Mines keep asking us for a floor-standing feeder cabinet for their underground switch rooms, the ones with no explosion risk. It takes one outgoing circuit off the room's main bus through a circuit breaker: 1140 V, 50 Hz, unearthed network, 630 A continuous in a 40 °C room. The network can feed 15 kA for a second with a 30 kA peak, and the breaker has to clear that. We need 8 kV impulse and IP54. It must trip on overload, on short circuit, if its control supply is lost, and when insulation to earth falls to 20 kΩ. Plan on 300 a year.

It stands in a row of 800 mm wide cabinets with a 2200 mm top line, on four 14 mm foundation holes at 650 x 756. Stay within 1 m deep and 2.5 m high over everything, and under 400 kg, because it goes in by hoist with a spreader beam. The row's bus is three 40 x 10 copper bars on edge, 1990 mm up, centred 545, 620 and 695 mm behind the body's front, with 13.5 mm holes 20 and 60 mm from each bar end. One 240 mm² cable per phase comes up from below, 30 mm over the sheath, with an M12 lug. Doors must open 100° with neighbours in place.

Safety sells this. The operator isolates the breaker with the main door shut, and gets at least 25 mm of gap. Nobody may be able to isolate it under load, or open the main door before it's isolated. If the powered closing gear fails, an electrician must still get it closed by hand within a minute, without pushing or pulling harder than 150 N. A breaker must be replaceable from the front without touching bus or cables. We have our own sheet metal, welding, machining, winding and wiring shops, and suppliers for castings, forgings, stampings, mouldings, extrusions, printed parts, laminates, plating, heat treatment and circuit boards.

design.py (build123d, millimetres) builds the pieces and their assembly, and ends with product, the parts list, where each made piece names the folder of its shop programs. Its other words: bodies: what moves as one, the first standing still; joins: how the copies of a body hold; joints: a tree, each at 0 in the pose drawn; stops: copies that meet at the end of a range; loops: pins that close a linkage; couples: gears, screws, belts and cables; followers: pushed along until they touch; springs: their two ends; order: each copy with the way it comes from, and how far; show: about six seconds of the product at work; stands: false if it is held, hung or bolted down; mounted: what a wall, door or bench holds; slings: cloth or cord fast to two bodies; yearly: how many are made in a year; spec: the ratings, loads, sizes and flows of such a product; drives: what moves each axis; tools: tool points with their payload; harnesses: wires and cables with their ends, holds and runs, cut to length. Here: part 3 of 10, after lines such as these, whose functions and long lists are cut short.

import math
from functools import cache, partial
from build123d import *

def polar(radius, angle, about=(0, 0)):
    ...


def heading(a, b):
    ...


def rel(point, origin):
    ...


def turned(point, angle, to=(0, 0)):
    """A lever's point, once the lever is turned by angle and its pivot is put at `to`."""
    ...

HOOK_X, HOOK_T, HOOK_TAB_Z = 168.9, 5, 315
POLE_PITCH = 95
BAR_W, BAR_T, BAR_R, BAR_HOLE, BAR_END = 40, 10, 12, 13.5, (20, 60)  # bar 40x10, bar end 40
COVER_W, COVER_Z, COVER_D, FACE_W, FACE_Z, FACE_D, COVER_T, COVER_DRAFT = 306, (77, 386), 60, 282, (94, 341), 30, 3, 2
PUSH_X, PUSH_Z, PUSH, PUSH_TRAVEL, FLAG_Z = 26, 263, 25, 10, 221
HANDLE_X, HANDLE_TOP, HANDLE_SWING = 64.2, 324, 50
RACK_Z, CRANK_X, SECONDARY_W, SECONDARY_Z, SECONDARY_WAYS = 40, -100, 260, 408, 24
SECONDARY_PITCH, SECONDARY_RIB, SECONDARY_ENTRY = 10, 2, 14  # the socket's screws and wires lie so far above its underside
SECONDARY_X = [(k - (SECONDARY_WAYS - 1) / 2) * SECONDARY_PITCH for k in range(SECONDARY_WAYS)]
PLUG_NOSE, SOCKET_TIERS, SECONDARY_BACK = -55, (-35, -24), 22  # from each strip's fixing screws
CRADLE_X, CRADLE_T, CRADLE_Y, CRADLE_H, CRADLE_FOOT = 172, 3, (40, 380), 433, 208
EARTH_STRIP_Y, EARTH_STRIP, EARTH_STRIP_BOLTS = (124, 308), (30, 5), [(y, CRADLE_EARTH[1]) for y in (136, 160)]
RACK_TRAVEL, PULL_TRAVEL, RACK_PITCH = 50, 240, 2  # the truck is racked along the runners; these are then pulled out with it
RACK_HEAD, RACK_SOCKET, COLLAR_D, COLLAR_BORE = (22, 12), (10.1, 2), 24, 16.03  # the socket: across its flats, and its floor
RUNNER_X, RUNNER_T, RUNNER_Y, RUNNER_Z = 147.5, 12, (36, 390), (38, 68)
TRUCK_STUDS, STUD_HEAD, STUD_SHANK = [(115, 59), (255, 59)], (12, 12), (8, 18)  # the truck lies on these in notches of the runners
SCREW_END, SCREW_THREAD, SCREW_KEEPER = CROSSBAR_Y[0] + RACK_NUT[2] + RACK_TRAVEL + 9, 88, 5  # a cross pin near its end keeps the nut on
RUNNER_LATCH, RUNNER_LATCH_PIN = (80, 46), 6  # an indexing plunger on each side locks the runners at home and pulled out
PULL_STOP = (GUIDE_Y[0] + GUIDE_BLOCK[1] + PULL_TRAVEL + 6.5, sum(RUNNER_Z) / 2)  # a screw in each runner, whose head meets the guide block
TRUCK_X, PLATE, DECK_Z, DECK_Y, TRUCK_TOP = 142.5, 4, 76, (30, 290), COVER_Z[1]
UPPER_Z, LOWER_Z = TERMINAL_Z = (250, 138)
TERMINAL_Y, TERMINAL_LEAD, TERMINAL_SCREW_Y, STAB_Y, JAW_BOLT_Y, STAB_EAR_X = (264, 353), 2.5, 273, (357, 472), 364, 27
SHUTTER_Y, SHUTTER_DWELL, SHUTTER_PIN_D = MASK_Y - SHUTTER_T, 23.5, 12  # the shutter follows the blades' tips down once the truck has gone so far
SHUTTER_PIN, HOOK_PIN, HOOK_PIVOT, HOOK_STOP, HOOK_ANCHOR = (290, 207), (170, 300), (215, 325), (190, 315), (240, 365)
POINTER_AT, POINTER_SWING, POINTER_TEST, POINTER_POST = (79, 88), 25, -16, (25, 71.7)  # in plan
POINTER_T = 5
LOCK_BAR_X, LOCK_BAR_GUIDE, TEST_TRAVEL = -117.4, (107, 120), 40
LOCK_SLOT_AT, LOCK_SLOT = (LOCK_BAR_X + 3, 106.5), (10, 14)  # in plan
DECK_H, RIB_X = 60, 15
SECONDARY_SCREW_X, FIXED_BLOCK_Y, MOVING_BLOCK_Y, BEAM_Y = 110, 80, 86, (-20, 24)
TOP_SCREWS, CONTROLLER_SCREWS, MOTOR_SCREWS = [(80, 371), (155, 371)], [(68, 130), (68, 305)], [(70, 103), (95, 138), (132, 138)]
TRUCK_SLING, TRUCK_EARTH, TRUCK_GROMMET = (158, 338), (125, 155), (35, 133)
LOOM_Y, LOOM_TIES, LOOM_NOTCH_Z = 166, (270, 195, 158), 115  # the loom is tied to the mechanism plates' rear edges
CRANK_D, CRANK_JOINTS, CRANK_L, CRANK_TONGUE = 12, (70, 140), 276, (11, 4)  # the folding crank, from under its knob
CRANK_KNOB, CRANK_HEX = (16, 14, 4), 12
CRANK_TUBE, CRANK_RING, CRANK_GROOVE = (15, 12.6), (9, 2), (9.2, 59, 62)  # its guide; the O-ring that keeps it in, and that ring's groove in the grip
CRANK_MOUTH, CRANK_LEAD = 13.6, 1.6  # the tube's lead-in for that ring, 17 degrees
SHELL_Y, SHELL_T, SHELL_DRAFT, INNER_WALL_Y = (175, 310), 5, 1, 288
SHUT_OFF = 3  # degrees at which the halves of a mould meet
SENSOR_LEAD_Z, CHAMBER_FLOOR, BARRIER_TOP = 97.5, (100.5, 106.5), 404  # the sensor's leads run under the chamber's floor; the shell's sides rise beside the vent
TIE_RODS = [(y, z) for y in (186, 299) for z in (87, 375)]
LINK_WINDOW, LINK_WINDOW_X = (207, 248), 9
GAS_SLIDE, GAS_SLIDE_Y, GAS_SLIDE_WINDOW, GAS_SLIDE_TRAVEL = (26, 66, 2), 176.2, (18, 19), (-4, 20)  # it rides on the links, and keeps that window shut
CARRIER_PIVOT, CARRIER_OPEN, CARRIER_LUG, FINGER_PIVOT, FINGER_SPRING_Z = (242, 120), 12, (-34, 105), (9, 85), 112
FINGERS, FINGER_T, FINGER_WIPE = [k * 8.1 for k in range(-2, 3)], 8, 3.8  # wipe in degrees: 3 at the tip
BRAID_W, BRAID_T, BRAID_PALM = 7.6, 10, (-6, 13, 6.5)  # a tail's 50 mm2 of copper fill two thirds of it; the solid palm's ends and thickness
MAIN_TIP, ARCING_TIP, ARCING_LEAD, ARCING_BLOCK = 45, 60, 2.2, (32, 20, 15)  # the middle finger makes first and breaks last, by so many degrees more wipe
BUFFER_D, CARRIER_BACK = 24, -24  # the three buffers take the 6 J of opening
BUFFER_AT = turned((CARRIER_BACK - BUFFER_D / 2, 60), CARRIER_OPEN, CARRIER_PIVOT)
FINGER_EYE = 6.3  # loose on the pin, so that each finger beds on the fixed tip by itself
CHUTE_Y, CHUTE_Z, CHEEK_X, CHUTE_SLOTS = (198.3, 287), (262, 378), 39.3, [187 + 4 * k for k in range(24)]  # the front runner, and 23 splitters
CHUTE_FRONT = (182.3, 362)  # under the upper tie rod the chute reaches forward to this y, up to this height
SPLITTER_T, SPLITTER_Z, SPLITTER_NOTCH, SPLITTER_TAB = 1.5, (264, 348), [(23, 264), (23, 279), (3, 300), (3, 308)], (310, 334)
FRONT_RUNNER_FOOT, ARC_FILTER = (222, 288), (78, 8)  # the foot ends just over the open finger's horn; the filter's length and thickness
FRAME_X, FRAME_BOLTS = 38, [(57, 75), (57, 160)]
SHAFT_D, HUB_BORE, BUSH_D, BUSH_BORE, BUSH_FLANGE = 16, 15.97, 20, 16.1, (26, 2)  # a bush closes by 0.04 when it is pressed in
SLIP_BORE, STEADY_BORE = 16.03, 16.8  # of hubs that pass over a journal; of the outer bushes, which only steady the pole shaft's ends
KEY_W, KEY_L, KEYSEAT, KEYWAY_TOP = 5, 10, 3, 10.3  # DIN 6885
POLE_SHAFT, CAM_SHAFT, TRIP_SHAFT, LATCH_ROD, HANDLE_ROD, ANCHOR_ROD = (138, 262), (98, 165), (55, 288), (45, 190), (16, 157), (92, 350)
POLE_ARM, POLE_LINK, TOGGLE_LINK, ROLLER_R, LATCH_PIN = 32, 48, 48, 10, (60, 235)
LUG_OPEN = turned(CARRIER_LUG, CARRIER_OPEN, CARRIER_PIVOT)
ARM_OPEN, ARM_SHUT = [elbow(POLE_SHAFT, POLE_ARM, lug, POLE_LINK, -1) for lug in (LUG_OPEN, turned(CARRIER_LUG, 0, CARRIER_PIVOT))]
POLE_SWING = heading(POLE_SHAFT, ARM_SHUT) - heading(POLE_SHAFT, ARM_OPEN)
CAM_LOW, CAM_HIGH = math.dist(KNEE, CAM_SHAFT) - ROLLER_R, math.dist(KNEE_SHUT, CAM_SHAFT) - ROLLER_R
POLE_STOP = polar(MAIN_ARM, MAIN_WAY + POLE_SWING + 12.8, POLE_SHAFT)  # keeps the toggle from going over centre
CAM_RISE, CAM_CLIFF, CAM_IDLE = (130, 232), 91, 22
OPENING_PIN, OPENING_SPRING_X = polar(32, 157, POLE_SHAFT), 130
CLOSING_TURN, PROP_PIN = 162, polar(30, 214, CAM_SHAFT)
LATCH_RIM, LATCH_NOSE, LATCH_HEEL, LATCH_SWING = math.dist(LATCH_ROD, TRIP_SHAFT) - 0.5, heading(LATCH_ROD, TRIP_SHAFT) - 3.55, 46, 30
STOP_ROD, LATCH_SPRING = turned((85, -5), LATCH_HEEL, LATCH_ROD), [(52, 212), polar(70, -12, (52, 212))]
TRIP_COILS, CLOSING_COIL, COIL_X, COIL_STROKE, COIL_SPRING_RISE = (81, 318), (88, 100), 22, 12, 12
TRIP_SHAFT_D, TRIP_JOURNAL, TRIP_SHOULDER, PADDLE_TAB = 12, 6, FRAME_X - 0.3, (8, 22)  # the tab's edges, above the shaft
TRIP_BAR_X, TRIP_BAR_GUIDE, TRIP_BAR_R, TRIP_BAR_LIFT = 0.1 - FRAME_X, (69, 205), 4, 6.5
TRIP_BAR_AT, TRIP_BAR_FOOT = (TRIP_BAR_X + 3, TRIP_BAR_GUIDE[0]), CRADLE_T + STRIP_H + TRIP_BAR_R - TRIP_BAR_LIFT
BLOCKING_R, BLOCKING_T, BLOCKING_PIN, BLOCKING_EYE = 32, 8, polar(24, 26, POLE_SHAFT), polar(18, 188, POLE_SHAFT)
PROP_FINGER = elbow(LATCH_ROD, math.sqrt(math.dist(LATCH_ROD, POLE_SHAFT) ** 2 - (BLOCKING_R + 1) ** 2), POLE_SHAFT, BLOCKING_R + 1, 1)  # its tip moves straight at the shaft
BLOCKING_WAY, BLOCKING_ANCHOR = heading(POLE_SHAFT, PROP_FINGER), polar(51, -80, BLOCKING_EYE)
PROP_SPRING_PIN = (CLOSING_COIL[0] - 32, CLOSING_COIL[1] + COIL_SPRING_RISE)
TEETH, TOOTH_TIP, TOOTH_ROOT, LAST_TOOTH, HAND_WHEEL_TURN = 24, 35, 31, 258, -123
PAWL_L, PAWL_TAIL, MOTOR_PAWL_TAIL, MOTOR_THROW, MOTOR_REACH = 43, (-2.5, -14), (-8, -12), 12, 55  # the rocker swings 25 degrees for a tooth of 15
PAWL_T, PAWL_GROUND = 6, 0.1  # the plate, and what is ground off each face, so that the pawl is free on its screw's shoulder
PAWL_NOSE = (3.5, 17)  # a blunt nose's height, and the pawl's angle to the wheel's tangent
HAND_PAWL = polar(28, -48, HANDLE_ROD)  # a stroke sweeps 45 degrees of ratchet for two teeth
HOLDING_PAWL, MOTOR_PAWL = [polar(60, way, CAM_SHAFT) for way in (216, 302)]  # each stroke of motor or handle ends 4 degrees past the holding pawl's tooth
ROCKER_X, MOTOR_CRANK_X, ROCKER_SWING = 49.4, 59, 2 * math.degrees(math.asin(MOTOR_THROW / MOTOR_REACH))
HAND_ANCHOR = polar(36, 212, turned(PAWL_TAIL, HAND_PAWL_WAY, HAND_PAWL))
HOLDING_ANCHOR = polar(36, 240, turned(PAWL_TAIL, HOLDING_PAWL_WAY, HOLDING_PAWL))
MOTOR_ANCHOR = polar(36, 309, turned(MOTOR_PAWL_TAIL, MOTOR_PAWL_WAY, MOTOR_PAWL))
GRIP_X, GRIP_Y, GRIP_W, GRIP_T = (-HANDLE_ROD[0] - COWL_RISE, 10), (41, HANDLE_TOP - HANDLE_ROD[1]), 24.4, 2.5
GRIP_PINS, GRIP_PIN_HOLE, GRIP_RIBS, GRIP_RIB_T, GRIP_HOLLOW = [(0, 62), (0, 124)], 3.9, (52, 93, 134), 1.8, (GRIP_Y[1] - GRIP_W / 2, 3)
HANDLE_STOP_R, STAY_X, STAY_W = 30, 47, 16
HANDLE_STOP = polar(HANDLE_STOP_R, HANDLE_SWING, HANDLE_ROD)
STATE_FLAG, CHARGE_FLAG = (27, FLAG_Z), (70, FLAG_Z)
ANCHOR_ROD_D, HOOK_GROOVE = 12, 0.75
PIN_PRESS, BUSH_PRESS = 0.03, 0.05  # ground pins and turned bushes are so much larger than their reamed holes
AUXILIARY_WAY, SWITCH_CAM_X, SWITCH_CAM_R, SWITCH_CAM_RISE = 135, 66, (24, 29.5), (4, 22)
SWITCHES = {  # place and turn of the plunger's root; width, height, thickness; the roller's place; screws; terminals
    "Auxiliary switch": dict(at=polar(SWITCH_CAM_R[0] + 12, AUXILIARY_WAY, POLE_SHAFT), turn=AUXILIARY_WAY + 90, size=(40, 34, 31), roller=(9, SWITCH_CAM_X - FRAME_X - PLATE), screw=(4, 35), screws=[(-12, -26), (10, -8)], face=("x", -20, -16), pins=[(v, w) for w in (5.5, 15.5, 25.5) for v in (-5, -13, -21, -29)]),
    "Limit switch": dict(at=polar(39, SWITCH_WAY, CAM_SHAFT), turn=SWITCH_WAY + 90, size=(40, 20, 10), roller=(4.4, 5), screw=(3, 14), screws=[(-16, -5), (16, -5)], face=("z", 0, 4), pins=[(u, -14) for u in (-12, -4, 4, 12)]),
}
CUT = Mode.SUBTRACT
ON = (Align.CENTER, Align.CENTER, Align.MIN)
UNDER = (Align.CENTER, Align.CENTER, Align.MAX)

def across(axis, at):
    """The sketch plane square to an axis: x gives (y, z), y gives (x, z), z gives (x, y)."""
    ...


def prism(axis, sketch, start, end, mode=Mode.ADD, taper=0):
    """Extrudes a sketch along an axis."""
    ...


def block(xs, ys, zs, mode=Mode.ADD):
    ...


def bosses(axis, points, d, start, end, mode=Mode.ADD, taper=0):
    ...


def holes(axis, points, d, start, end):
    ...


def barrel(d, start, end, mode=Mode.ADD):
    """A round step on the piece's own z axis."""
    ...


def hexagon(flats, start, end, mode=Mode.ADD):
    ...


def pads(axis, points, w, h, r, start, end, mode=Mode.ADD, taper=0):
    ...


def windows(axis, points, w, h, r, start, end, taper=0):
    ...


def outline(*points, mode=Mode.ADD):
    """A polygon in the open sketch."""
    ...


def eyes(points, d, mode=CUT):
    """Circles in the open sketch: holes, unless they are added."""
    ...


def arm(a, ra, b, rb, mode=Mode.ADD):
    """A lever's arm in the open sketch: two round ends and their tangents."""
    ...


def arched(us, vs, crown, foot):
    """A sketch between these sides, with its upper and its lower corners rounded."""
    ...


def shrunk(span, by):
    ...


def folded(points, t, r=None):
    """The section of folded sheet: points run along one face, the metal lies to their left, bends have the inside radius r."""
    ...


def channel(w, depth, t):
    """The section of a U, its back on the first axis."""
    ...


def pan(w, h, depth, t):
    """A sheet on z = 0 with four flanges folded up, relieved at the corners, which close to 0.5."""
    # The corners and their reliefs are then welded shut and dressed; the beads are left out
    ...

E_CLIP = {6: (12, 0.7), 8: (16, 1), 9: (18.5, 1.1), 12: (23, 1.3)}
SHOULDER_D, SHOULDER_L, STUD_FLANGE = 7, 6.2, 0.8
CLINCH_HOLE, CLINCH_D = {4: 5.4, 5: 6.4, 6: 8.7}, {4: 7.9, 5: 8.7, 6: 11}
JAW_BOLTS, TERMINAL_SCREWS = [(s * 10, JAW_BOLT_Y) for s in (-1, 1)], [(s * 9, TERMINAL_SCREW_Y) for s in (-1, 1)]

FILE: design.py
def make_door_hook():
    """The truck's pin lifts its nose at disconnected; the tooth has a lead-in for the door's tab."""
    nose, tooth = HOOK_PIN[0] - RACK_TRAVEL - HOOK_PIVOT[0] - 3, -11 - HOOK_PIVOT[0]  # 3 forward of the pin, so that the door comes free at 45 of travel
    low = HOOK_PIN[1] - 1 - HOOK_PIVOT[1]
    with BuildPart() as hook:
        with BuildSketch():
            arm((HOOK_ANCHOR[0] - HOOK_PIVOT[0], 0), 8, (tooth - 9, 0), 8)
            outline((nose - 34, -7), (nose - 4, low), (nose + 4, low), (nose + 34, -7))
            outline((tooth, 0), (tooth, -17), (tooth - 3, -17), (tooth - 16, -3))
            eyes([(0, 0)], SHOULDER_D)
            eyes([(HOOK_ANCHOR[0] - HOOK_PIVOT[0], 4.5)], 2.5)
        extrude(amount=HOOK_T)
    return hook.part


def on_each_way(wide, mode, *profile):
    """Adds this section to each way of a secondary strip, or cuts it out between the ways' barriers."""
    with BuildSketch() as section:
        outline(*profile)
    way = extrude(Plane.YZ * section.sketch, amount=wide / 2, both=True, mode=Mode.PRIVATE)
    with Locations(*[(x, 0, 0) for x in SECONDARY_X]):
        add(way, mode=mode)


def make_secondary_plug():
    """The truck's half of the control wires' sliding disconnect. Its ribbed, sloping nose lies on the cover, between two cheeks.
    The halves pass 2 apart; sprung contacts run up the socket's lead-in between disconnected and test."""
    low, top, half = TRUCK_TOP - SECONDARY_Z, -2, SECONDARY_W / 2
    with BuildPart() as strip:
        with BuildSketch() as section:
            outline((PLUG_NOSE, low), (SECONDARY_BACK, low), (SECONDARY_BACK, top), (PLUG_NOSE + 9, top), (PLUG_NOSE, low + 10))
        prism("x", section.sketch, -half, half)
        on_each_way(SECONDARY_PITCH - SECONDARY_RIB, CUT, (PLUG_NOSE, low + 4), (PLUG_NOSE + 3, low + 4), (PLUG_NOSE + 15, top), (PLUG_NOSE, top))
        on_each_way(5, Mode.ADD, (2, top), (6, 0), (8, 0), (12, top))  # the contacts
        windows("y", [(x, low / 2) for x in SECONDARY_X], 6, 6, 0, SECONDARY_BACK, SECONDARY_BACK - 3)
        holes("z", [(s * SECONDARY_SCREW_X, 0) for s in (-1, 1)], 5, low, 0)
    return strip.part


def make_secondary_socket():
    """The cradle's half, in two tiers. Its clamping screws stand between barriers at the front, and the wires enter from behind."""
    (lip, tier), high, half = SOCKET_TIERS, CRADLE_H - CRADLE_T - SECONDARY_Z, SECONDARY_WAYS * SECONDARY_PITCH / 2 + SECONDARY_RIB
    ways = [(x, SECONDARY_ENTRY) for x in SECONDARY_X]
    with BuildPart() as strip:
        with BuildSketch() as section:
            outline((lip + 3, 0), (SECONDARY_BACK, 0), (SECONDARY_BACK, high), (tier + 3, high), (tier, high - 3), (tier, 7), (lip, 7), (lip, 3))
        prism("x", section.sketch, -half, half)
        on_each_way(SECONDARY_PITCH - SECONDARY_RIB, CUT, (tier, 7), (tier + 8, 7), (tier + 8, high), (tier, high))
        bosses("y", ways, 6, tier + 8, tier + 5)
        windows("y", ways, 1, 7, 0, tier + 5, tier + 6)
        windows("y", ways, 6, 6, 0, SECONDARY_BACK, SECONDARY_BACK - 3)
        for s in (-1, 1):
            block((s * half, s * SECONDARY_W / 2), (tier + 8, SECONDARY_BACK), (0, high))  # end plates
        holes("z", [(s * SECONDARY_SCREW_X, 0) for s in (-1, 1)], 5, 0, high)
    return strip.part


# ---------------------------------------------------------------- truck
POINTER_SPRING = turned((-18, 4), POINTER_SWING, POINTER_AT)
POINTER_PINS = [polar(47, 90 + POINTER_SWING, POINTER_SPRING), turned((-6, -30), -POINTER_SWING, POINTER_AT)]  # spring anchor, stop
DECK_BOLTS = [(s * x, y) for s in (-1, 1) for x, y in FRAME_BOLTS]


def make_deck():
    """Its front flange is the beam with the racking socket, the stowed crank and the position window."""
    middle, half = sum(DECK_Y) / 2, (DECK_Y[1] - DECK_Y[0]) / 2
    with BuildPart() as deck:
        pan(2 * TRUCK_X, 2 * half, DECK_H, 3)
        mirror(about=Plane.XY, mode=Mode.REPLACE)
        holes("y", [(0, RACK_Z - DECK_Z)], BUSH_D, -half, half)
        holes("y", [(CRANK_X, RACK_Z - DECK_Z)], CRANK_MOUTH, -half, half)
        windows("y", [(POINTER_AT[0], 44 - DECK_Z)], 58, 12, 2, -half, 3 - half)
        ticks = [(polar(53, angle - 90, POINTER_AT)[0], 52 - DECK_Z) for angle in (POINTER_SWING, POINTER_TEST, -POINTER_SWING)]
        windows("y", ticks, 2, 8, 1, -half, 3 - half)  # connected, test, disconnected
        block((POINTER_POST[0] - 6, POINTER_POST[0] + 6), (half - 3, half), (-60, 55 - DECK_Z), CUT)  # passes the pointer's post
        holes("x", [rel(p, (middle, DECK_Z)) for p in TRUCK_STUDS], 9, -TRUCK_X, TRUCK_X)
        for points, d in ((DECK_BOLTS, 6.6), ([POINTER_AT], 5.5), (POINTER_PINS, 3.98)):
            holes("z", [rel(p, (0, middle)) for p in points], d, -3, 0)
        windows("z", [(LOCK_BAR_X + 3, LOCK_BAR_GUIDE[0] - middle)], 8, 24, 1, -3, 0)
        windows("z", [rel(TRIP_BAR_AT, (0, middle))], 10, 14, 1, -3, 0)
    return deck.part


def make_crank_tube():
    """About its mouth, behind the deck's front flange"""
    (outside, bore), length = CRANK_TUBE, DECK_Y[1] - DECK_Y[0] - 6
    with BuildPart() as tube:
        barrel(outside, 0, length)
        barrel(bore, 0, length, CUT)
        Cone(CRANK_MOUTH / 2, bore / 2, CRANK_LEAD, align=ON, mode=CUT)
    return tube.part


def make_deck_rib(hand):
    """Beside the racking screw, whose thrust it spreads into the deck; the right one is notched for the pointer."""
    front, rear, low, top = DECK_Y[0] + 3, DECK_Y[1] - 3, DECK_Z - DECK_H, DECK_Z - 3
    with BuildPart() as rib:
        with BuildSketch():
            outline((front, low), (rear, low), (rear, top), (front, top))
            chamfer(vertices().group_by(Axis.Y)[-1], 4)
            if hand > 0:
                with Locations((POINTER_AT[1], low)):
                    RectangleRounded(68, 70, 4, mode=CUT)
        extrude(amount=PLATE)
    return rib.part


def make_lock_guide():
    """About its slot, which backs the lock bar just above the lock strip; its tongue guides the trip bar's foot."""
    foot = rel(TRIP_BAR_AT, LOCK_SLOT_AT)
    with BuildPart() as guide:
        block([x - LOCK_SLOT_AT[0] for x in (3 - TRUCK_X, -RIB_X - PLATE)], (-20, 20), (0, 6))
        block((foot[0] - 10, -RIB_X - PLATE - LOCK_SLOT_AT[0]), (foot[1] - 12, 0), (0, 6))
        windows("z", [(0, 0)], *LOCK_SLOT, 1, 0, 6)
        windows("z", [foot], 8, 2 * TRIP_BAR_R + 0.6, 0.5, 0, 6)
    return guide.part


def make_side_plate(hand):
    with BuildPart() as plate:
        with BuildSketch():
            outline((DECK_Y[0], 20), (SHELL_Y[1], 20), (SHELL_Y[1], TRUCK_TOP), (COVER_D, TRUCK_TOP), (COVER_D, DECK_Z), (DECK_Y[0], DECK_Z))
            eyes(TRUCK_STUDS, STUD_SHANK[0] + 0.1)
            eyes(TIE_RODS + (MOTOR_SCREWS if hand > 0 else EARTH_STRIP_BOLTS), 6.6)
            eyes(TOP_SCREWS + (CONTROLLER_SCREWS + [LOCK_BAR_GUIDE]) * (hand < 0), 5.5)
            eyes([SHUTTER_PIN], SHUTTER_PIN_D + 0.1)
            if hand > 0:
                eyes([HOOK_PIN], 7.98)
            eyes([POLE_SHAFT], BUSH_D)
            eyes([ANCHOR_ROD], 12.1)
            eyes([TRUCK_SLING], 22)  # for the lifting hooks
        extrude(amount=PLATE)
    return plate.part


def make_earth_strip():
    with BuildPart() as strip:
        block(EARTH_STRIP_Y, (-EARTH_STRIP[0] / 2, EARTH_STRIP[0] / 2), (0, EARTH_STRIP[1]))
        holes("z", [(y, 0) for y, _ in EARTH_STRIP_BOLTS], 6.6, 0, EARTH_STRIP[1])
    return strip.part


def make_truck_stud():
    """Its head rides on a runner, and its shank holds the deck."""
    with BuildPart() as stud:
        barrel(STUD_HEAD[0], 0, STUD_HEAD[1])
        barrel(STUD_SHANK[0], -STUD_SHANK[1], 0)
        chamfer([stud.edges().sort_by(Axis.Z)[k] for k in (0, -1)], 0.5)
    return stud.part


RUNNER_NOTCHES, NOTCH_Z = [(y - RACK_TRAVEL - STUD_HEAD[0] / 2, y + STUD_HEAD[0] / 2) for y, _ in TRUCK_STUDS], TRUCK_STUDS[0][1] - STUD_HEAD[0] / 2


def make_runner():
    """An extension rail. Its notches end the racking both ways, and are open to the top, so that the breaker lifts off"""
    with BuildPart() as runner:
        block((-RUNNER_T / 2, RUNNER_T / 2), RUNNER_Y, RUNNER_Z)
        for notch in RUNNER_NOTCHES:
            block((-RUNNER_T, RUNNER_T), notch, (NOTCH_Z, RUNNER_Z[1]), CUT)
        holes("x", [turned((travel, 0), 0, RUNNER_LATCH) for travel in (0, PULL_TRAVEL)], RUNNER_LATCH_PIN + 0.5, -RUNNER_T, RUNNER_T)
        holes("x", [PULL_STOP], 8, -RUNNER_T, RUNNER_T)
        holes("y", [(0, sum(RUNNER_Z) / 2)], 5, RUNNER_Y[0], RUNNER_Y[0] + 14)  # for the grip's screw
    return runner.part


def make_pull_grip():
    with BuildPart() as grip:
        pads("z", [(4, 0)], 20, 29, 2, 0, 22)
        windows("y", [(14, 9)], 10, 12, 4, -15, 15)  # finger hollow
        barrel(5.5, 0, 22, CUT)
        barrel(9, 12, 22, CUT)
    return grip.part


def make_cover_post():
    with BuildPart() as post:
        Box(10, 10, 45, align=UNDER)
        barrel(5, -14, 0, CUT)
    return post.part


def make_top_plate():
    with BuildPart() as plate:
        prism("y", Rot(0, 0, 180) * channel(2 * TRUCK_X, 22, 3), COVER_D + 1, SHELL_Y[0] - 2)
        holes("x", [(y, z - TRUCK_TOP) for y, z in TOP_SCREWS], CLINCH_HOLE[5], -TRUCK_X, TRUCK_X)
        holes("z", [(s * SECONDARY_SCREW_X, MOVING_BLOCK_Y) for s in (-1, 1)], 5.5, -3, 0)
        holes("z", [TRUCK_GROMMET], 25, -3, 0)
    return plate.part


def make_grommet():
    with BuildPart() as grommet:
        barrel(31, -5.5, 2.5)
        fillet(grommet.edges().filter_by(GeomType.CIRCLE), 2)
        barrel(31, -3, 0, CUT)
        barrel(25, -3, 0)
        barrel(20, -6, 3, CUT)
    return grommet.part


SCREW_TIP = DECK_Y[0] - 2 - SCREW_END


def make_racking_screw():
    """M16 x 2, its head on z = 0 with a socket for the crank."""
    with BuildPart() as screw:
        barrel(RACK_HEAD[0], 0, RACK_HEAD[1])
        barrel(SHAFT_D, SCREW_TIP, 0)
        chamfer(screw.edges().sort_by(Axis.Z)[0], 1.5)
        hexagon(*RACK_SOCKET, RACK_HEAD[1], CUT)
        barrel(10, 0, RACK_SOCKET[1], CUT)  # room for the broach's chips
        holes("x", [(0, -12.7)], 5.98, -10, 10)
        holes("x", [(0, SCREW_TIP + SCREW_KEEPER)], 3.98, -10, 10)
    return screw.part


def make_thrust_collar():
    with BuildPart() as collar:
        barrel(COLLAR_D, -6, 6)
        barrel(COLLAR_BORE, -6, 6, CUT)
        holes("x", [(0, 0)], 5.98, -COLLAR_D / 2, COLLAR_D / 2)
    return collar.part


def crank_fork(length):
    """A rod about its hinge pin. The slot's floor stops the crank's arm at a right angle."""
    barrel(CRANK_D, -5, length)
    block((-CRANK_TONGUE[1] / 2 - 0.1, CRANK_TONGUE[1] / 2 + 0.1), (-CRANK_D, CRANK_D), (-5, CRANK_TONGUE[0] / 2), CUT)
    holes("x", [(0, 0)], 3.98, -CRANK_D, CRANK_D)


def make_crank_grip():
    with BuildPart() as grip:
        crank_fork(CRANK_JOINTS[0])
        barrel(CRANK_KNOB[0], CRANK_JOINTS[0], CRANK_JOINTS[0] + CRANK_KNOB[1])
        fillet(grip.edges().sort_by(Axis.Z)[-1], CRANK_KNOB[2])
        barrel(CRANK_D, *CRANK_GROOVE[1:], CUT)
        barrel(*CRANK_GROOVE)
    return grip.part


def make_o_ring(bore, cord):
    with BuildPart() as ring:
        Torus((bore + cord) / 2, cord / 2)
    return ring.part


def make_crank_shank():
    length = CRANK_L - CRANK_JOINTS[1]
    with BuildPart() as shank:
        crank_fork(length - CRANK_HEX)
        hexagon(10, length - CRANK_HEX, length)
    return shank.part


def make_pointer():
    with BuildPart() as pointer:
        with BuildSketch():
            Circle(8)
            arm((0, 0), 4, (-64, 0), 4)
            arm((0, 0), 4, (0, -49), 4)
            eyes([(0, 0)], SHOULDER_D + 0.2)
            eyes([(-18, 0.5)], 2.5)
        extrude(amount=POINTER_T)
    return pointer.part


def make_lock_bar():
    """Hangs on the pole shaft's crank along +x; it enters the lock strip while the poles are shut."""
    guide, length = math.dist(OPENING_PIN, LOCK_BAR_GUIDE), OPENING_PIN[1] - 29
    with BuildPart() as bar:
        with BuildSketch():
            arm((0, 0), 9, (guide + 5, 0), 9)
            outline((guide, -5), (length - 3, -5), (length, -3), (length, 3), (length - 3, 5), (guide, 5))
            arm((guide - 27, 0), 3.6, (guide + 5, 0), 3.6, CUT)
            eyes([(0, 0)], 8.2)
        extrude(amount=6)
    return bar.part


# ---------------------------------------------------------------- poles
FINGER_AT, FINGER_LEAN = turned(FINGER_PIVOT, CARRIER_OPEN, CARRIER_PIVOT), CARRIER_OPEN - FINGER_WIPE
LINK_SLOPE = math.radians(heading(ARM_OPEN, LUG_OPEN))
GAS_SLIDE_Z = ARM_OPEN[1] + (GAS_SLIDE_Y - GAS_SLIDE[2] / 2 - ARM_OPEN[0]) * math.tan(LINK_SLOPE) + 8 / math.cos(LINK_SLOPE) - GAS_SLIDE_WINDOW[1] / 2
GAS_GROOVE = [GAS_SLIDE_Z + s * GAS_SLIDE[1] / 2 + travel for s, travel in zip((-1, 1), GAS_SLIDE_TRAVEL)]


def pole_block(hand, draft=SHELL_DRAFT):
    """The outside of half a pole."""
    with BuildPart(mode=Mode.PRIVATE) as half:
        pads("x", [(sum(SHELL_Y) / 2, (DECK_Z + BARRIER_TOP) / 2)], SHELL_Y[1] - SHELL_Y[0], BARRIER_TOP - DECK_Z, 5, 0, hand * POLE_PITCH / 2, taper=draft)
        pads("x", [(GAS_SLIDE_Y, sum(GAS_GROOVE) / 2)], 8, GAS_GROOVE[1] - GAS_GROOVE[0] + 8, 2, 0, hand * (GAS_SLIDE[0] / 2 + 4), taper=draft)
    return half.part


def pole_headroom(hand):
    """Over half a pole's top, up to the barrier at its side."""
    low, high = TRUCK_TOP - 1, BARRIER_TOP + 4
    with BuildPart(mode=Mode.PRIVATE) as room:
        pads("x", [(sum(SHELL_Y) / 2, (low + high) / 2)], SHELL_Y[1] - SHELL_Y[0] + 8, high - low, 0, 0, hand * (POLE_PITCH / 2 - SHELL_T), taper=SHUT_OFF)
    return room.part

def make_pole_shell(hand):
    """The right half of a pole's case, parted on x = 0, or its mirror image."""
    (front, rear), side, wall = SHELL_Y, POLE_PITCH / 2, SHELL_T
    floor = side - wall

    def drafted(ys, zs, start, end, mode=Mode.ADD):
        pads("x", [(sum(ys) / 2, sum(zs) / 2)], ys[1] - ys[0], zs[1] - zs[0], 0, start, end, mode, SHELL_DRAFT)

    def boss(point, d, end):
        with Locations(across("x", end) * Pos(*point)):
            Cone(d / 2, d / 2 + (floor - end) * math.tan(math.radians(SHELL_DRAFT)), floor - end, align=ON)

    inside = (DECK_Z + wall, TRUCK_TOP - wall)
    with BuildPart() as shell:
        add(pole_block(1))
        add(pole_headroom(1), mode=CUT)
        drafted((front + wall, INNER_WALL_Y), inside, 0, floor, CUT)  # contact chamber
        drafted((front + 2, INNER_WALL_Y + 2), CHAMBER_FLOOR, floor, 0)
        drafted((INNER_WALL_Y + wall, rear - wall + 0.5), inside, 0, floor, CUT)  # pocket for the terminals' ears
        drafted((front + 3, CHUTE_FRONT[0] - 0.3), (CHUTE_Z[0] - wall, TRUCK_TOP - 2), floor, 0)  # the chute's front wall
        drafted((front + 3, CHUTE_Y[0] - 0.3), (CHUTE_FRONT[1], TRUCK_TOP - 2), floor, 0)  # its step round the upper tie rod
        drafted((CHUTE_FRONT[0] - 3, INNER_WALL_Y + 2), (CHUTE_Z[0] - wall + 1, CHUTE_Z[0]), floor, 30)  # and its ledge
        for point in TIE_RODS:
            boss(point, 15, 0)
        boss(CARRIER_PIVOT, 22, 28.2)
        boss(BUFFER_AT, 20, 28.2)
        bosses("x", TIE_RODS, 7, 0, side, CUT, 0.5)
        holes("x", [CARRIER_PIVOT, BUFFER_AT], 10.1, 0, 40.2)
        windows("x", [(rear - 10, z) for z in TERMINAL_Z], 30, BAR_T + 0.36, 0, 0, BAR_W / 2 + 0.1, 0.5)
        holes("y", [(0, SENSOR_LEAD_Z)], 5, front, INNER_WALL_Y + wall + 1)  # for the sensor's leads
        drafted((front - wall, front + wall + 2), LINK_WINDOW, 0, LINK_WINDOW_X, CUT)
        drafted([GAS_SLIDE_Y + s * (GAS_SLIDE[2] / 2 + 0.4) for s in (-1, 1)], (GAS_GROOVE[0] - 0.2, GAS_GROOVE[1] + 0.2), 0, GAS_SLIDE[0] / 2 + 0.4, CUT)
        drafted((CHUTE_Y[0] + 9, CHUTE_Y[1] - 9), (TRUCK_TOP - wall - 2, TRUCK_TOP + 2), 0, 32, CUT)  # vent
        if hand < 0:
            mirror(about=Plane.YZ, mode=Mode.REPLACE)
    return shell.part


def make_terminal(ear, screws=()):
    """A pole's blade, about its inner end; its ears lie between the shell's two rear walls."""
    start, pocket = TERMINAL_Y[0], INNER_WALL_Y + SHELL_T + 0.6 - TERMINAL_Y[0]
    with BuildPart() as blade:
        block((-BAR_W / 2, BAR_W / 2), (0, TERMINAL_Y[1] - start), (-BAR_T / 2, BAR_T / 2))
        chamfer(blade.edges().filter_by(Axis.X).group_by(Axis.Y)[-1], TERMINAL_LEAD)
        block((-30, 30), (pocket, pocket + ear), (-BAR_T / 2, BAR_T / 2))
        if screws:
            holes("z", [(x, y - start) for x, y in screws], 5, -BAR_T, BAR_T)
    return blade.part


def make_pole_sensor():
    with BuildPart() as coil:
        pads("z", [(0, 0)], 62, 34, 8, 0, 6.3)
        windows("z", [(0, 0)], BAR_W + 0.2, BAR_T + 0.2, 0, 0, 7)
    return coil.part


def make_arcing_block():
    """Stands on the upper terminal, about its screws, and carries the fixed arcing tip."""
    w, deep, h = ARCING_BLOCK
    front = TERMINAL_Y[0] - TERMINAL_SCREW_Y
    with BuildPart() as seat:
        block((-w / 2, w / 2), (front, front + deep), (0, h))
        holes("z", [(x, 0) for x, _ in TERMINAL_SCREWS], 5.5, 0, h)
    return seat.part


def make_arc_runner():
    with BuildPart() as runner:
        prism("x", folded([(-9, 0), (13, 0), (13, 75)], 2), -ARCING_BLOCK[0] / 2, ARCING_BLOCK[0] / 2)
        holes("z", [(x, 0) for x, _ in TERMINAL_SCREWS], 5.5, 0, 2)
    return runner.part


def chute_plate(low):
    """A plate between the cheeks from this height up, with its two tabs; its front is y = 0."""
    block((-CHEEK_X, CHEEK_X), (0, SPLITTER_T), (low, SPLITTER_Z[1]))
    block((-CHEEK_X - 3, CHEEK_X + 3), (0, SPLITTER_T), SPLITTER_TAB)


def make_splitter():
    """Its legs reach down beside the arcing contacts, and draw the arc up into its notch."""
    with BuildPart() as plate:
        chute_plate(SPLITTER_Z[0])
        with BuildSketch() as notch:
            outline(*SPLITTER_NOTCH, *[(-x, z) for x, z in SPLITTER_NOTCH[::-1]])
        prism("y", notch.sketch, 0, SPLITTER_T, CUT)
    return plate.part


def make_front_runner():
    """Its foot takes the arc over from the finger's horn, and leads it to the chute's front end."""
    reach, low = FRONT_RUNNER_FOOT[0] - CHUTE_SLOTS[0], FRONT_RUNNER_FOOT[1]
    with BuildPart() as runner:
        chute_plate(low + 10)
        prism("x", folded([(0, low + 10), (0, low), (reach, low)], SPLITTER_T), -7, 7)
    return runner.part


def make_chute_cheek():
    """The notch in its top takes baffle and filter."""
    middle = (sum(CHUTE_Y) / 2, sum(CHUTE_Z) / 2)
    with BuildPart() as cheek:
        Box(CHUTE_Y[1] - CHUTE_Y[0], CHUTE_Z[1] - CHUTE_Z[0], 3, align=ON)
        block((CHUTE_FRONT[0] - middle[0], 0), (CHUTE_Z[0] - middle[1], CHUTE_FRONT[1] - 0.3 - middle[1]), (0, 3))  # reaches forward under the tie rod
        windows("z", [rel((y + SPLITTER_T / 2, sum(SPLITTER_TAB) / 2), middle) for y in CHUTE_SLOTS], SPLITTER_T + 0.1, SPLITTER_TAB[1] - SPLITTER_TAB[0] + 1.2, 1, 0, 3)
        windows("z", [(0, CHUTE_Z[1] - middle[1])], ARC_FILTER[0] + 0.2, 2 * (ARC_FILTER[1] + 2), 1.6, 0, 3)
    return cheek.part


def make_chute_lid(length):
    """Over the filter, or the baffle under it."""
    with BuildPart() as lid:
        with BuildSketch():
            Rectangle(2 * CHEEK_X + 6, length)
            with GridLocations(11, 1, 6, 1):
                SlotOverall(66, 8, rotation=90, mode=CUT)
        extrude(amount=2)
    return lid.part


def make_gas_slide():
    w, h, t = GAS_SLIDE
    with BuildPart() as slide:
        with BuildSketch():
            RectangleRounded(w, h, 2)
            RectangleRounded(*GAS_SLIDE_WINDOW, 0.8, mode=CUT)
        extrude(amount=t / 2, both=True)
    return slide.part


def carrier_pocket():
    """Room for fingers and braid; the step stops the fingers' heels."""
    heel = FINGER_PIVOT[0] + turned((-7, -23), -FINGER_WIPE)[0]
    with BuildPart(mode=Mode.PRIVATE) as pocket:
        with BuildSketch():
            outline((-16, 125), (-16, 68), (heel, 67.5), (heel, 57), (-8, 48), (-5, 16), (55, 0), (55, 129))
        extrude(amount=28, both=True)
        pads("x", [(65, 0)], 140, 2 * FINGERS[-1] + FINGER_T + 0.1, 0, -16, 55, Mode.INTERSECT, -0.5)
    return pocket.part


def make_contact_carrier():
    """About its pivot, standing as when shut; z runs across the pole."""
    with BuildPart() as carrier:
        with BuildSketch():
            arm((0, 0), 12, FINGER_PIVOT, 10)
            outline((-11, 2), (0, 2), FINGER_PIVOT, (-16, 122), (CARRIER_BACK, 122), (CARRIER_BACK, 45))
        extrude(amount=28, taper=0.5)
        bosses("z", [(-13, 59)], 10, 28, 0, CUT, 1)  # cored to an even wall
        bosses("z", [(-15.5, 43)], 8, 28, 0, CUT, 1)
        with BuildSketch():
            arm(CARRIER_LUG, 9, (-26, CARRIER_LUG[1]), 9.5)
        extrude(amount=4, taper=1)
        mirror(about=Plane.XY)
        add(carrier_pocket(), mode=CUT)
        barrel(9.98, -28, 28, CUT)
        holes("z", [FINGER_PIVOT], 5.98, -28, 28)
        holes("z", [CARRIER_LUG], 8.1, -4, 4)
        holes("x", [(FINGER_SPRING_Z, z) for z in FINGERS], 6.6, -19, -16)
    return carrier.part


def make_finger(arcing):
    """About its pivot. The arcing finger is longer, leans toward its fixed tip, and ends in a horn."""
    horn = [turned((u, ARCING_TIP + v), -ARCING_LEAD) for u, v in ((7, -6), (7, 5), (9, 7), (9, 9), (-2, 20))] + [(-7, ARCING_TIP + 20)]
    with BuildPart() as finger:
        with BuildSketch():
            outline((-7, -23), (7, -23), *([(7, 10), *horn] if arcing else [(7, MAIN_TIP + 5), (3, MAIN_TIP + 8), (-7, MAIN_TIP + 8)]))
            eyes([(0, 0)], FINGER_EYE)
        extrude(amount=FINGER_T / 2, both=True)
    return finger.part


def make_braid():
    """A pole's flexible connection, about its seat on the lower terminal: a tail from each finger's heel, and the palm into which all five are pressed."""
    seat, (front, rear, pressed), half = (TERMINAL_SCREW_Y, LOWER_Z + BAR_T / 2), BRAID_PALM, FINGERS[-1] + BRAID_W / 2
    heel = rel(turned((-3, -23), FINGER_LEAN, FINGER_AT), seat)
    tail = folded([heel, (heel[0] + heel[1] * math.tan(math.radians(FINGER_LEAN)), 0), (front, 0)], BRAID_T, 12)
    with BuildPart() as braid:
        with BuildSketch() as palm:
            outline((front, 0), (rear, 0), (rear, pressed), (front + 5, pressed), (front, BRAID_T))
        prism("x", palm.sketch, -half, half)
        for x in FINGERS:
            prism("x", tail, x - BRAID_W / 2, x + BRAID_W / 2)
    return braid.part


# ---------------------------------------------------------------- mechanism
# Levers lie flat about their pivots, x toward the cabinet's rear and y up.
def keyed_bore(*ways, d=HUB_BORE):
    """A hub's bore in the open sketch, with keyways for DIN 6885 5 x 5."""
    eyes([(0, 0)], d)
    for way in ways or (180,):
        outline(*[turned(p, way) for p in ((0, -KEY_W / 2), (KEYWAY_TOP, -KEY_W / 2), (KEYWAY_TOP, KEY_W / 2), (0, KEY_W / 2))], mode=CUT)


def make_shaft(d, start, end, grooves=(), groove=0, keys=(), hooks=()):
    """Along z, with grooves for retaining clips, keyseats toward -x, and grooves for the hooks of springs."""
    with BuildPart() as shaft:
        barrel(d, start, end)
        chamfer(shaft.edges().filter_by(GeomType.CIRCLE), 0.5)
        for z in grooves:
            barrel(d, z, z + E_CLIP[groove][1] + 0.05, CUT)
            barrel(groove, z, z + E_CLIP[groove][1] + 0.05)
        for z, wide in hooks:
            barrel(d, z - wide / 2, z + wide / 2, CUT)
            barrel(round(d) - 2 * HOOK_GROOVE, z - wide / 2, z + wide / 2)
        if keys:
            windows("x", [(0, z) for z in keys], KEY_W, KEY_L, KEY_W / 2, -d / 2, KEYSEAT - d / 2)
    return shaft.part


def make_key():
    with BuildPart() as key:
        pads("x", [(0, 0)], KEY_W, KEY_L, KEY_W / 2, KEYSEAT - KEY_W - SHAFT_D / 2, KEYSEAT - SHAFT_D / 2)
    return key.part


def make_bush(bore):
    with BuildPart() as bush:
        barrel(BUSH_FLANGE[0], 0, BUSH_FLANGE[1])
        barrel(BUSH_D + BUSH_PRESS, -4.5, 0)
        barrel(bore, -5, BUSH_FLANGE[1], CUT)
    return bush.part


def frame_tapped(hand):
    return [CHARGE_FLAG, HOLDING_PAWL] if hand > 0 else [STATE_FLAG, TRIP_BAR_GUIDE]


def switch_screws(hand):
    switch = SWITCHES["Auxiliary switch" if hand > 0 else "Limit switch"]
    return [turned(p, switch["turn"], switch["at"]) for p in switch["screws"]], switch["screw"][0]


def make_switch_body(switch):
    (w, h, thick), (axis, face, floor) = switch["size"], switch["face"]
    with BuildPart() as body:
        pads("z", [(0, -h / 2)], w, h, 1.5, 0, thick)
        windows("y", [(0, switch["roller"][1])], 6.2, 4.2, 0, 0, -11)
        holes("z", switch["screws"], switch["screw"][0] + 0.3, 0, thick)
        holes(axis, switch["pins"], 4.5, face, floor)
    return body.part


def make_switch_plunger(switch):
    rise, z = switch["roller"]
    with BuildPart() as plunger:
        pads("z", [(0, rise - 5)], 6, 16, 3, z - 2, z + 2)
    return plunger.part


def make_mechanism_plate(hand):
    """The right plate, its inner face on x = 0 and its foot outward, or the left one."""
    with BuildPart() as plate:
        prism("y", folded([(0, 101), (0, DECK_Z), (30, DECK_Z)], PLATE), COVER_D + 2, 171)
        with BuildSketch(Plane.YZ):
            outline((7, 98), (36, 98), (36, 85), (171, 85), (171, 280), (106, 365), (74, 365), (30, 300), (30, 242), (7, 232))
        extrude(amount=PLATE)
        holes("z", [(x - FRAME_X, y) for x, y in FRAME_BOLTS], CLINCH_HOLE[6], DECK_Z, DECK_Z + PLATE)
        windows("x", [(y + 1.5, z) for y, z in (TRIP_COILS, CLOSING_COIL)], 3.1, 16.3, 0, 0, PLATE)
        for points, d in (([POLE_SHAFT, CAM_SHAFT], BUSH_D), ([ANCHOR_ROD], 12.1), ([TRIP_SHAFT], TRIP_JOURNAL + 0.1), ([LATCH_ROD, STOP_ROD, HANDLE_ROD], 10.1), (frame_tapped(hand), 5)):
            holes("x", points, d, 0, PLATE)
        holes("x", *switch_screws(hand), 0, PLATE)
        holes("x", [(LOOM_Y - 5, z) for z in LOOM_TIES], 6, 0, PLATE)
        windows("x", [(LOOM_Y + 5, LOOM_NOTCH_Z)], 24, 18, 5, 0, PLATE)
        holes("x", [HAND_ANCHOR, HOLDING_ANCHOR, MOTOR_ANCHOR, BLOCKING_ANCHOR] if hand > 0 else LATCH_SPRING[1:], 3.98, 0, PLATE)
        if hand > 0:
            holes("x", [HANDLE_STOP], 7.98, 0, PLATE)
            holes("x", [ARM_OPEN], 10, 0, PLATE)  # the middle pole's pin goes in here
            with BuildSketch() as sweep_room:  # clears the tip of the motor pawl's screw
                arm(MOTOR_PAWL, 5, turned(rel(MOTOR_PAWL, CAM_SHAFT), ROCKER_SWING, CAM_SHAFT), 5)
            prism("x", sweep_room.sketch, 0, PLATE, CUT)
        else:
            holes("x", [POLE_STOP], 7.98, 0, PLATE)
            mirror(about=Plane.YZ, mode=Mode.REPLACE)
    return plate.part


def make_link(length, bores, r=8, thick=4):
    with BuildPart() as link:
        with BuildSketch():
            arm((0, 0), r, (length, 0), r)
            eyes([(0, 0)], bores[0])
            eyes([(length, 0)], bores[1])
        extrude(amount=thick)
    return link.part


def make_crank(shaft, thick, *pins, hub=SLIP_BORE):
    """A keyed hub with an arm to each pin, given as place and bore."""
    with BuildPart() as crank:
        with BuildSketch():
            for pin, bore in pins:
                arm((0, 0), 15, rel(pin, shaft), round(bore) / 2 + 4.5)
            for pin, bore in pins:
                eyes([rel(pin, shaft)], bore)
            keyed_bore(d=hub)
        extrude(amount=thick)
    return crank.part


def cam_radius(way):
    """Along the closing cam's harmonic rise."""
    start, end = CAM_RISE
    return CAM_LOW + (CAM_HIGH - CAM_LOW) * (1 - math.cos(math.pi * (way - start) / (end - start))) / 2


def make_closing_cam():
    """Turns clockwise: a smooth rise lifts the roller, a dwell carries it, and it drops off the cliff once the latch has tripped."""
    start, end = CAM_RISE
    ways = [start + (end - start) * k / 12 for k in range(13)]
    rise = [polar(cam_radius(way), way) for way in ways]
    cliff, foot = polar(CAM_HIGH, CAM_CLIFF), polar(CAM_LOW, CAM_CLIFF - 6)
    with BuildPart() as cam:
        with BuildSketch():
            with BuildLine():
                Spline(*rise, tangents=[polar(1, start + 90), polar(1, end + 90)])
                ThreePointArc(rise[-1], polar(CAM_HIGH, 0), cliff)
                Line(cliff, foot)
                ThreePointArc(foot, polar(CAM_LOW, 100), rise[0])
            make_face()
            fillet(vertices().sort_by_distance(foot)[0], 4.5)
            keyed_bore(d=SLIP_BORE)
        extrude(amount=8)
    return cam.part


def make_flag_cam():
    with BuildPart() as cam:
        with BuildSketch():
            eyes([(-8, 0)], 44, Mode.ADD)
            keyed_bore(d=SLIP_BORE)
        extrude(amount=6)
    return cam.part


def make_ratchet():
    """Three teeth are left out, so that its pawl idles once the spring is charged. One keyway for each of its two places."""
    pitch = 360 / TEETH
    faces = [LAST_TOOTH - k * pitch for k in range(TEETH - 3)]
    with BuildPart() as wheel:
        with BuildSketch():
            with BuildLine():
                teeth = Polyline(*[polar(r, a) for a in faces for r in (TOOTH_ROOT, TOOTH_TIP)], polar(TOOTH_ROOT, faces[-1] - pitch))
                ThreePointArc(teeth @ 1, polar(TOOTH_ROOT, LAST_TOOTH + pitch), teeth @ 0)
            make_face()
            fillet([vertices().sort_by_distance(polar(TOOTH_ROOT, a))[0] for a in faces], 0.5)
            keyed_bore(180, 180 - HAND_WHEEL_TURN)
        extrude(amount=6, dir=(0, 0, 1))
    return wheel.part


def make_pawl(tail, bore, blunt=True, ground=0):
    """A blunt nose beds flat on the tooth. The handle's pawl swings 45 degrees on its tooth, and so is pointed."""
    toe = (PAWL_L - 0.3, 0)
    nose = [toe, polar(PAWL_NOSE[0], 90 + PAWL_NOSE[1], toe)] if blunt else [(PAWL_L - 0.7, 0.1), (PAWL_L - 0.7, 0.56)]
    with BuildPart() as pawl:
        with BuildSketch() as plan:
            Circle(7)
            arm((0, 0), 4, tail, 4)
            outline((2, -5), (PAWL_L - 12, 1.7), *nose, (PAWL_L - 10, 8), (0, 6.5))
            if blunt:
                fillet(vertices().sort_by_distance(toe)[0], 0.6)
            eyes([(0, 0)], bore)
            eyes([tail], 3)
        prism("z", plan.sketch, ground, PAWL_T - ground)
    return pawl.part


def make_trip_latch():
    """Holds the toggle's fixed end. Its nose bears on the half shaft, which rides on its rim after a trip."""
    pin = rel(LATCH_PIN, LATCH_ROD)
    with BuildPart() as latch:
        with BuildSketch():
            outline(polar(45, LATCH_NOSE), polar(120, LATCH_NOSE), polar(120, LATCH_HEEL), polar(74, LATCH_HEEL), polar(48, 62))
            Circle(LATCH_RIM, mode=Mode.INTERSECT)
            arm((0, 0), 11, pin, 10)
            eyes([(0, 0)], 10.1)
            eyes([pin], 8.1)
            eyes([rel(LATCH_SPRING[0], LATCH_ROD)], 3.98)
        extrude(amount=8)
    return latch.part


TRIP_PADDLE_SCREWS, PADDLE_FLAT = (-PUSH_X, PUSH_X), (70, 2)
HALF_SHAFT_W, HALF_SHAFT_TURN = 11, heading(LATCH_ROD, TRIP_SHAFT) - 90 - 22
OUTER_CLIPS = (-FRAME_X - PLATE - 1.2, FRAME_X + PLATE + 0.1)


def make_trip_shaft():
    """Half of it is cut away where the latch passes; the flat carries the paddle. Its thin journals turn lightly under the latch's load."""
    with BuildPart() as shaft:
        add(make_shaft(TRIP_JOURNAL, -FRAME_X - PLATE - 1, FRAME_X + PLATE + 1))
        barrel(TRIP_SHAFT_D, -TRIP_SHOULDER, TRIP_SHOULDER)
        block((-6, PADDLE_FLAT[1] - 6), (-6, 6), (-PADDLE_FLAT[0] / 2, PADDLE_FLAT[0] / 2), CUT)
        with Locations(Rot(0, 0, HALF_SHAFT_TURN)):
            Box(14, 7, HALF_SHAFT_W, align=(Align.CENTER, Align.MAX, Align.CENTER), mode=CUT)
        holes("x", [(0, z) for z in TRIP_PADDLE_SCREWS], 4, -6, 6)
    return shaft.part


def make_trip_paddle():
    """The releases push its top, the open button its leg, and the trip bar its folded tab."""
    with BuildPart() as paddle:
        with BuildSketch():
            outline((-31, -33), (-18, -33), (-18, -6), (-8, -6), (-8, 9), (8, 9), (8, -6), (34, -6), (34, 47), (-31, 47))
            eyes([(x, 0) for x in TRIP_PADDLE_SCREWS], 4.5)
            eyes([(0, TRIP_COILS[1] + COIL_SPRING_RISE - TRIP_SHAFT[1])], 3)
        extrude(amount=2)
        prism("y", folded([(-30, 2), (TRIP_BAR_AT[0] - 1, 2), (TRIP_BAR_AT[0] - 1, -23)], 2), *PADDLE_TAB)
    return paddle.part


def make_trip_bar():
    """About its guide screw, on which its weight hangs it."""
    foot, top = [(0, z - TRIP_BAR_GUIDE[1]) for z in (TRIP_BAR_FOOT, TRIP_SHAFT[1] + PADDLE_TAB[0] - TRIP_BAR_R - 0.5)]
    with BuildPart() as bar:
        with BuildSketch():
            arm(foot, TRIP_BAR_R, top, TRIP_BAR_R)
            arm((0, 0), 10, (0, -TRIP_BAR_LIFT - 1), 10)
            arm((0, -0.1), 3.6, (0, -TRIP_BAR_LIFT - 0.9), 3.6, CUT)
        extrude(amount=6)
    return bar.part


def make_closing_prop():
    """Stands in the way of the cam shaft's pin, until the close button pushes its head or the coil its tail.
    Its finger reaches under the trip shaft to the blocking lever, so that it can't be moved while the poles are shut."""
    tip, knuckle = [rel(polar(length, BLOCKING_WAY, PROP_FINGER), LATCH_ROD) for length in (3, 16)]
    way, reach = heading(LATCH_ROD, PROP_PIN), math.dist(LATCH_ROD, PROP_PIN) - 4
    head, tail, spring = [rel(p, LATCH_ROD) for p in ((TRIP_SHAFT[0], PUSH_Z), (CLOSING_COIL[0] - 36, CLOSING_COIL[1]), PROP_SPRING_PIN)]
    with BuildPart() as prop:
        with BuildSketch():
            arm((0, 0), 10, head, 5.7)
            arm((0, 0), 10, tail, 6)
            outline(*[turned(p, way) for p in ((0, -1), (reach - 8, -3.5), (reach - 1.5, 1.5), (reach, 1.5), (reach, -8), (30, -18), (0, -8))])
            arm((head[0] + 3, head[1] - 8), 8, knuckle, 6)
            arm(knuckle, 5, tip, 3)
            eyes([spring], 11, Mode.ADD)
            eyes([(0, 0)], 10.1)
            eyes([spring], 3.98)
        extrude(amount=6)
    return prop.part


def make_blocking_lever():
    """Its nose takes the finger's push straight into the shaft; its tail lies on the crank's pin."""
    way, reach = BLOCKING_WAY - POLE_SWING, math.dist(POLE_SHAFT, BLOCKING_PIN)
    tail, eye = polar(reach, heading(POLE_SHAFT, BLOCKING_PIN) - math.degrees(math.asin(8 / reach))), rel(BLOCKING_EYE, POLE_SHAFT)
    with BuildPart() as lever:
        with BuildSketch():
            arm((0, 0), 4.5, polar(BLOCKING_R, way), 4.5)
            Circle(BLOCKING_R, mode=Mode.INTERSECT)
            Circle(12)
            arm((0, 0), 4, tail, 4)
            arm((0, 0), 4, eye, 4)
            eyes([(0, 0)], SLIP_BORE)
            eyes([eye], 3)
        extrude(amount=BLOCKING_T)
    return lever.part


def make_switch_cam():
    """Presses the auxiliary switch home before the contacts touch, and then dwells: the switch says open only with the poles wide open."""
    (low, high), (foot, crest) = SWITCH_CAM_R, [AUXILIARY_WAY - swing for swing in SWITCH_CAM_RISE]
    first, last = AUXILIARY_WAY + 18, AUXILIARY_WAY - POLE_SWING - 8
    with BuildPart() as cam:
        with BuildSketch():
            with BuildLine():
                Polyline(polar(low, first), polar(14, first + 50), polar(14, last - 55), polar(high, last))
                CenterArc((0, 0), high, last, crest - last)
                Line(polar(high, crest), polar(low, foot))
                CenterArc((0, 0), low, foot, first - foot)
            make_face()
            Circle(15)
            keyed_bore(d=SLIP_BORE)
        extrude(amount=6, dir=(0, 0, 1))
    return cam.part


def make_coil_bracket():
    with BuildPart() as bracket:
        with BuildSketch():
            Rectangle(2 * FRAME_X, 36)
            Rectangle(2 * (FRAME_X + PLATE), 16)
            eyes([(-COIL_X, 0), (COIL_X, 0)], 12.2)
            eyes([(0, COIL_SPRING_RISE)], 3)
        extrude(amount=-3)
    return bracket.part


def make_release_coil(length):
    with BuildPart() as coil:
        barrel(30, -length, 0)
        barrel(12, 0, 10)
        barrel(6.1, -30, 10, CUT)
    return coil.part


def make_plunger():
    with BuildPart() as plunger:
        barrel(6, -30, 33)
        fillet(plunger.edges().sort_by(Axis.Z)[-1], 2)
    return plunger.part


def make_handle():
    """The charging lever: its short arm carries the pawl, and a curved slot ends its stroke."""
    with BuildPart() as handle:
        with BuildSketch():
            outline((0, 0), polar(60, -18), polar(60, 35), polar(60, 85))
            Circle(39, mode=Mode.INTERSECT)
            arm((0, 0), 7, (0, HANDLE_TOP - HANDLE_ROD[1] - 14), 7)
            arm((0, 0), 11, rel(HAND_PAWL, HANDLE_ROD), 7)
            eyes([(0, 0)], 10.1)
            eyes([rel(HAND_PAWL, HANDLE_ROD)], 5)
            eyes(GRIP_PINS[:1], 3.98)
            with Locations(GRIP_PINS[1]):
                SlotOverall(6, 4.5, rotation=90, mode=CUT)  # takes up the scatter of the pins' distance
            SlotArc(Edge.make_circle(HANDLE_STOP_R, start_angle=0, end_angle=HANDLE_SWING), 8.3, mode=CUT)
        extrude(amount=6)
    return handle.part


def make_handle_stay():
    """Ties the handle's rod to its stop pin, close beside the handle."""
    with BuildPart() as stay:
        block((-STAY_W / 2, HANDLE_STOP_R + STAY_W / 2), (-STAY_W / 2, STAY_W / 2), (0, STAY_W))
        barrel(10.02, 0, STAY_W, CUT)
        holes("z", [(HANDLE_STOP_R, 0)], 7.98, 0, STAY_W)
    return stay.part


def grip_form(inset, ys=GRIP_Y):
    """All that lies so far under the skin of this length of the grip."""
    (front, rear), half, corner = GRIP_X, GRIP_W / 2 - inset, 4.5 - inset
    plan = arched((3 - half, 3 + half), shrunk(ys, inset), half - 1 if ys[1] == GRIP_Y[1] else corner, corner)
    with BuildPart(mode=Mode.PRIVATE) as form:
        extrude(Plane.ZY.offset(-rear) * plan, rear - front - inset, taper=0.5)
        fillet(form.edges().group_by(Axis.X)[0], max(2.5 - inset, 1.2))
    return form.part


def grip_mouth():
    """The lever's way in, through the grip's foot."""
    with BuildPart(mode=Mode.PRIVATE) as mouth:
        pads("x", [(GRIP_Y[0], 3)], 10, 8.2, 0, GRIP_X[1], -7.5, taper=SHUT_OFF)
    return mouth.part


def make_handle_grip(pins=True):
    """A round-topped shell that is open to the rear; three ribs straddle the lever, to which it is pinned."""
    (front, rear), lap = GRIP_X, GRIP_T - GRIP_RIB_T / 2
    with BuildPart() as grip:
        add(grip_form(0))
        for ys in zip((GRIP_Y[0], *[y - lap for y in GRIP_RIBS]), (*[y + lap for y in GRIP_RIBS], GRIP_Y[1])):
            add(grip_form(GRIP_T, ys), mode=CUT)  # rounded pockets between the ribs
        bosses("x", [GRIP_HOLLOW], GRIP_W - GRIP_T, front + 1, front + 9.5, taper=0.5)
        windows("x", [(y, 3) for y in GRIP_RIBS], 8, 6.3, 0, rear, -7, 0.5)
        add(grip_mouth(), mode=CUT)
        bosses("x", [GRIP_HOLLOW], 17.5, front, front + 7, CUT, 1)  # finger hollow
        if pins:
            holes("z", GRIP_PINS, GRIP_PIN_HOLE, -GRIP_W, GRIP_W)
    return grip.part
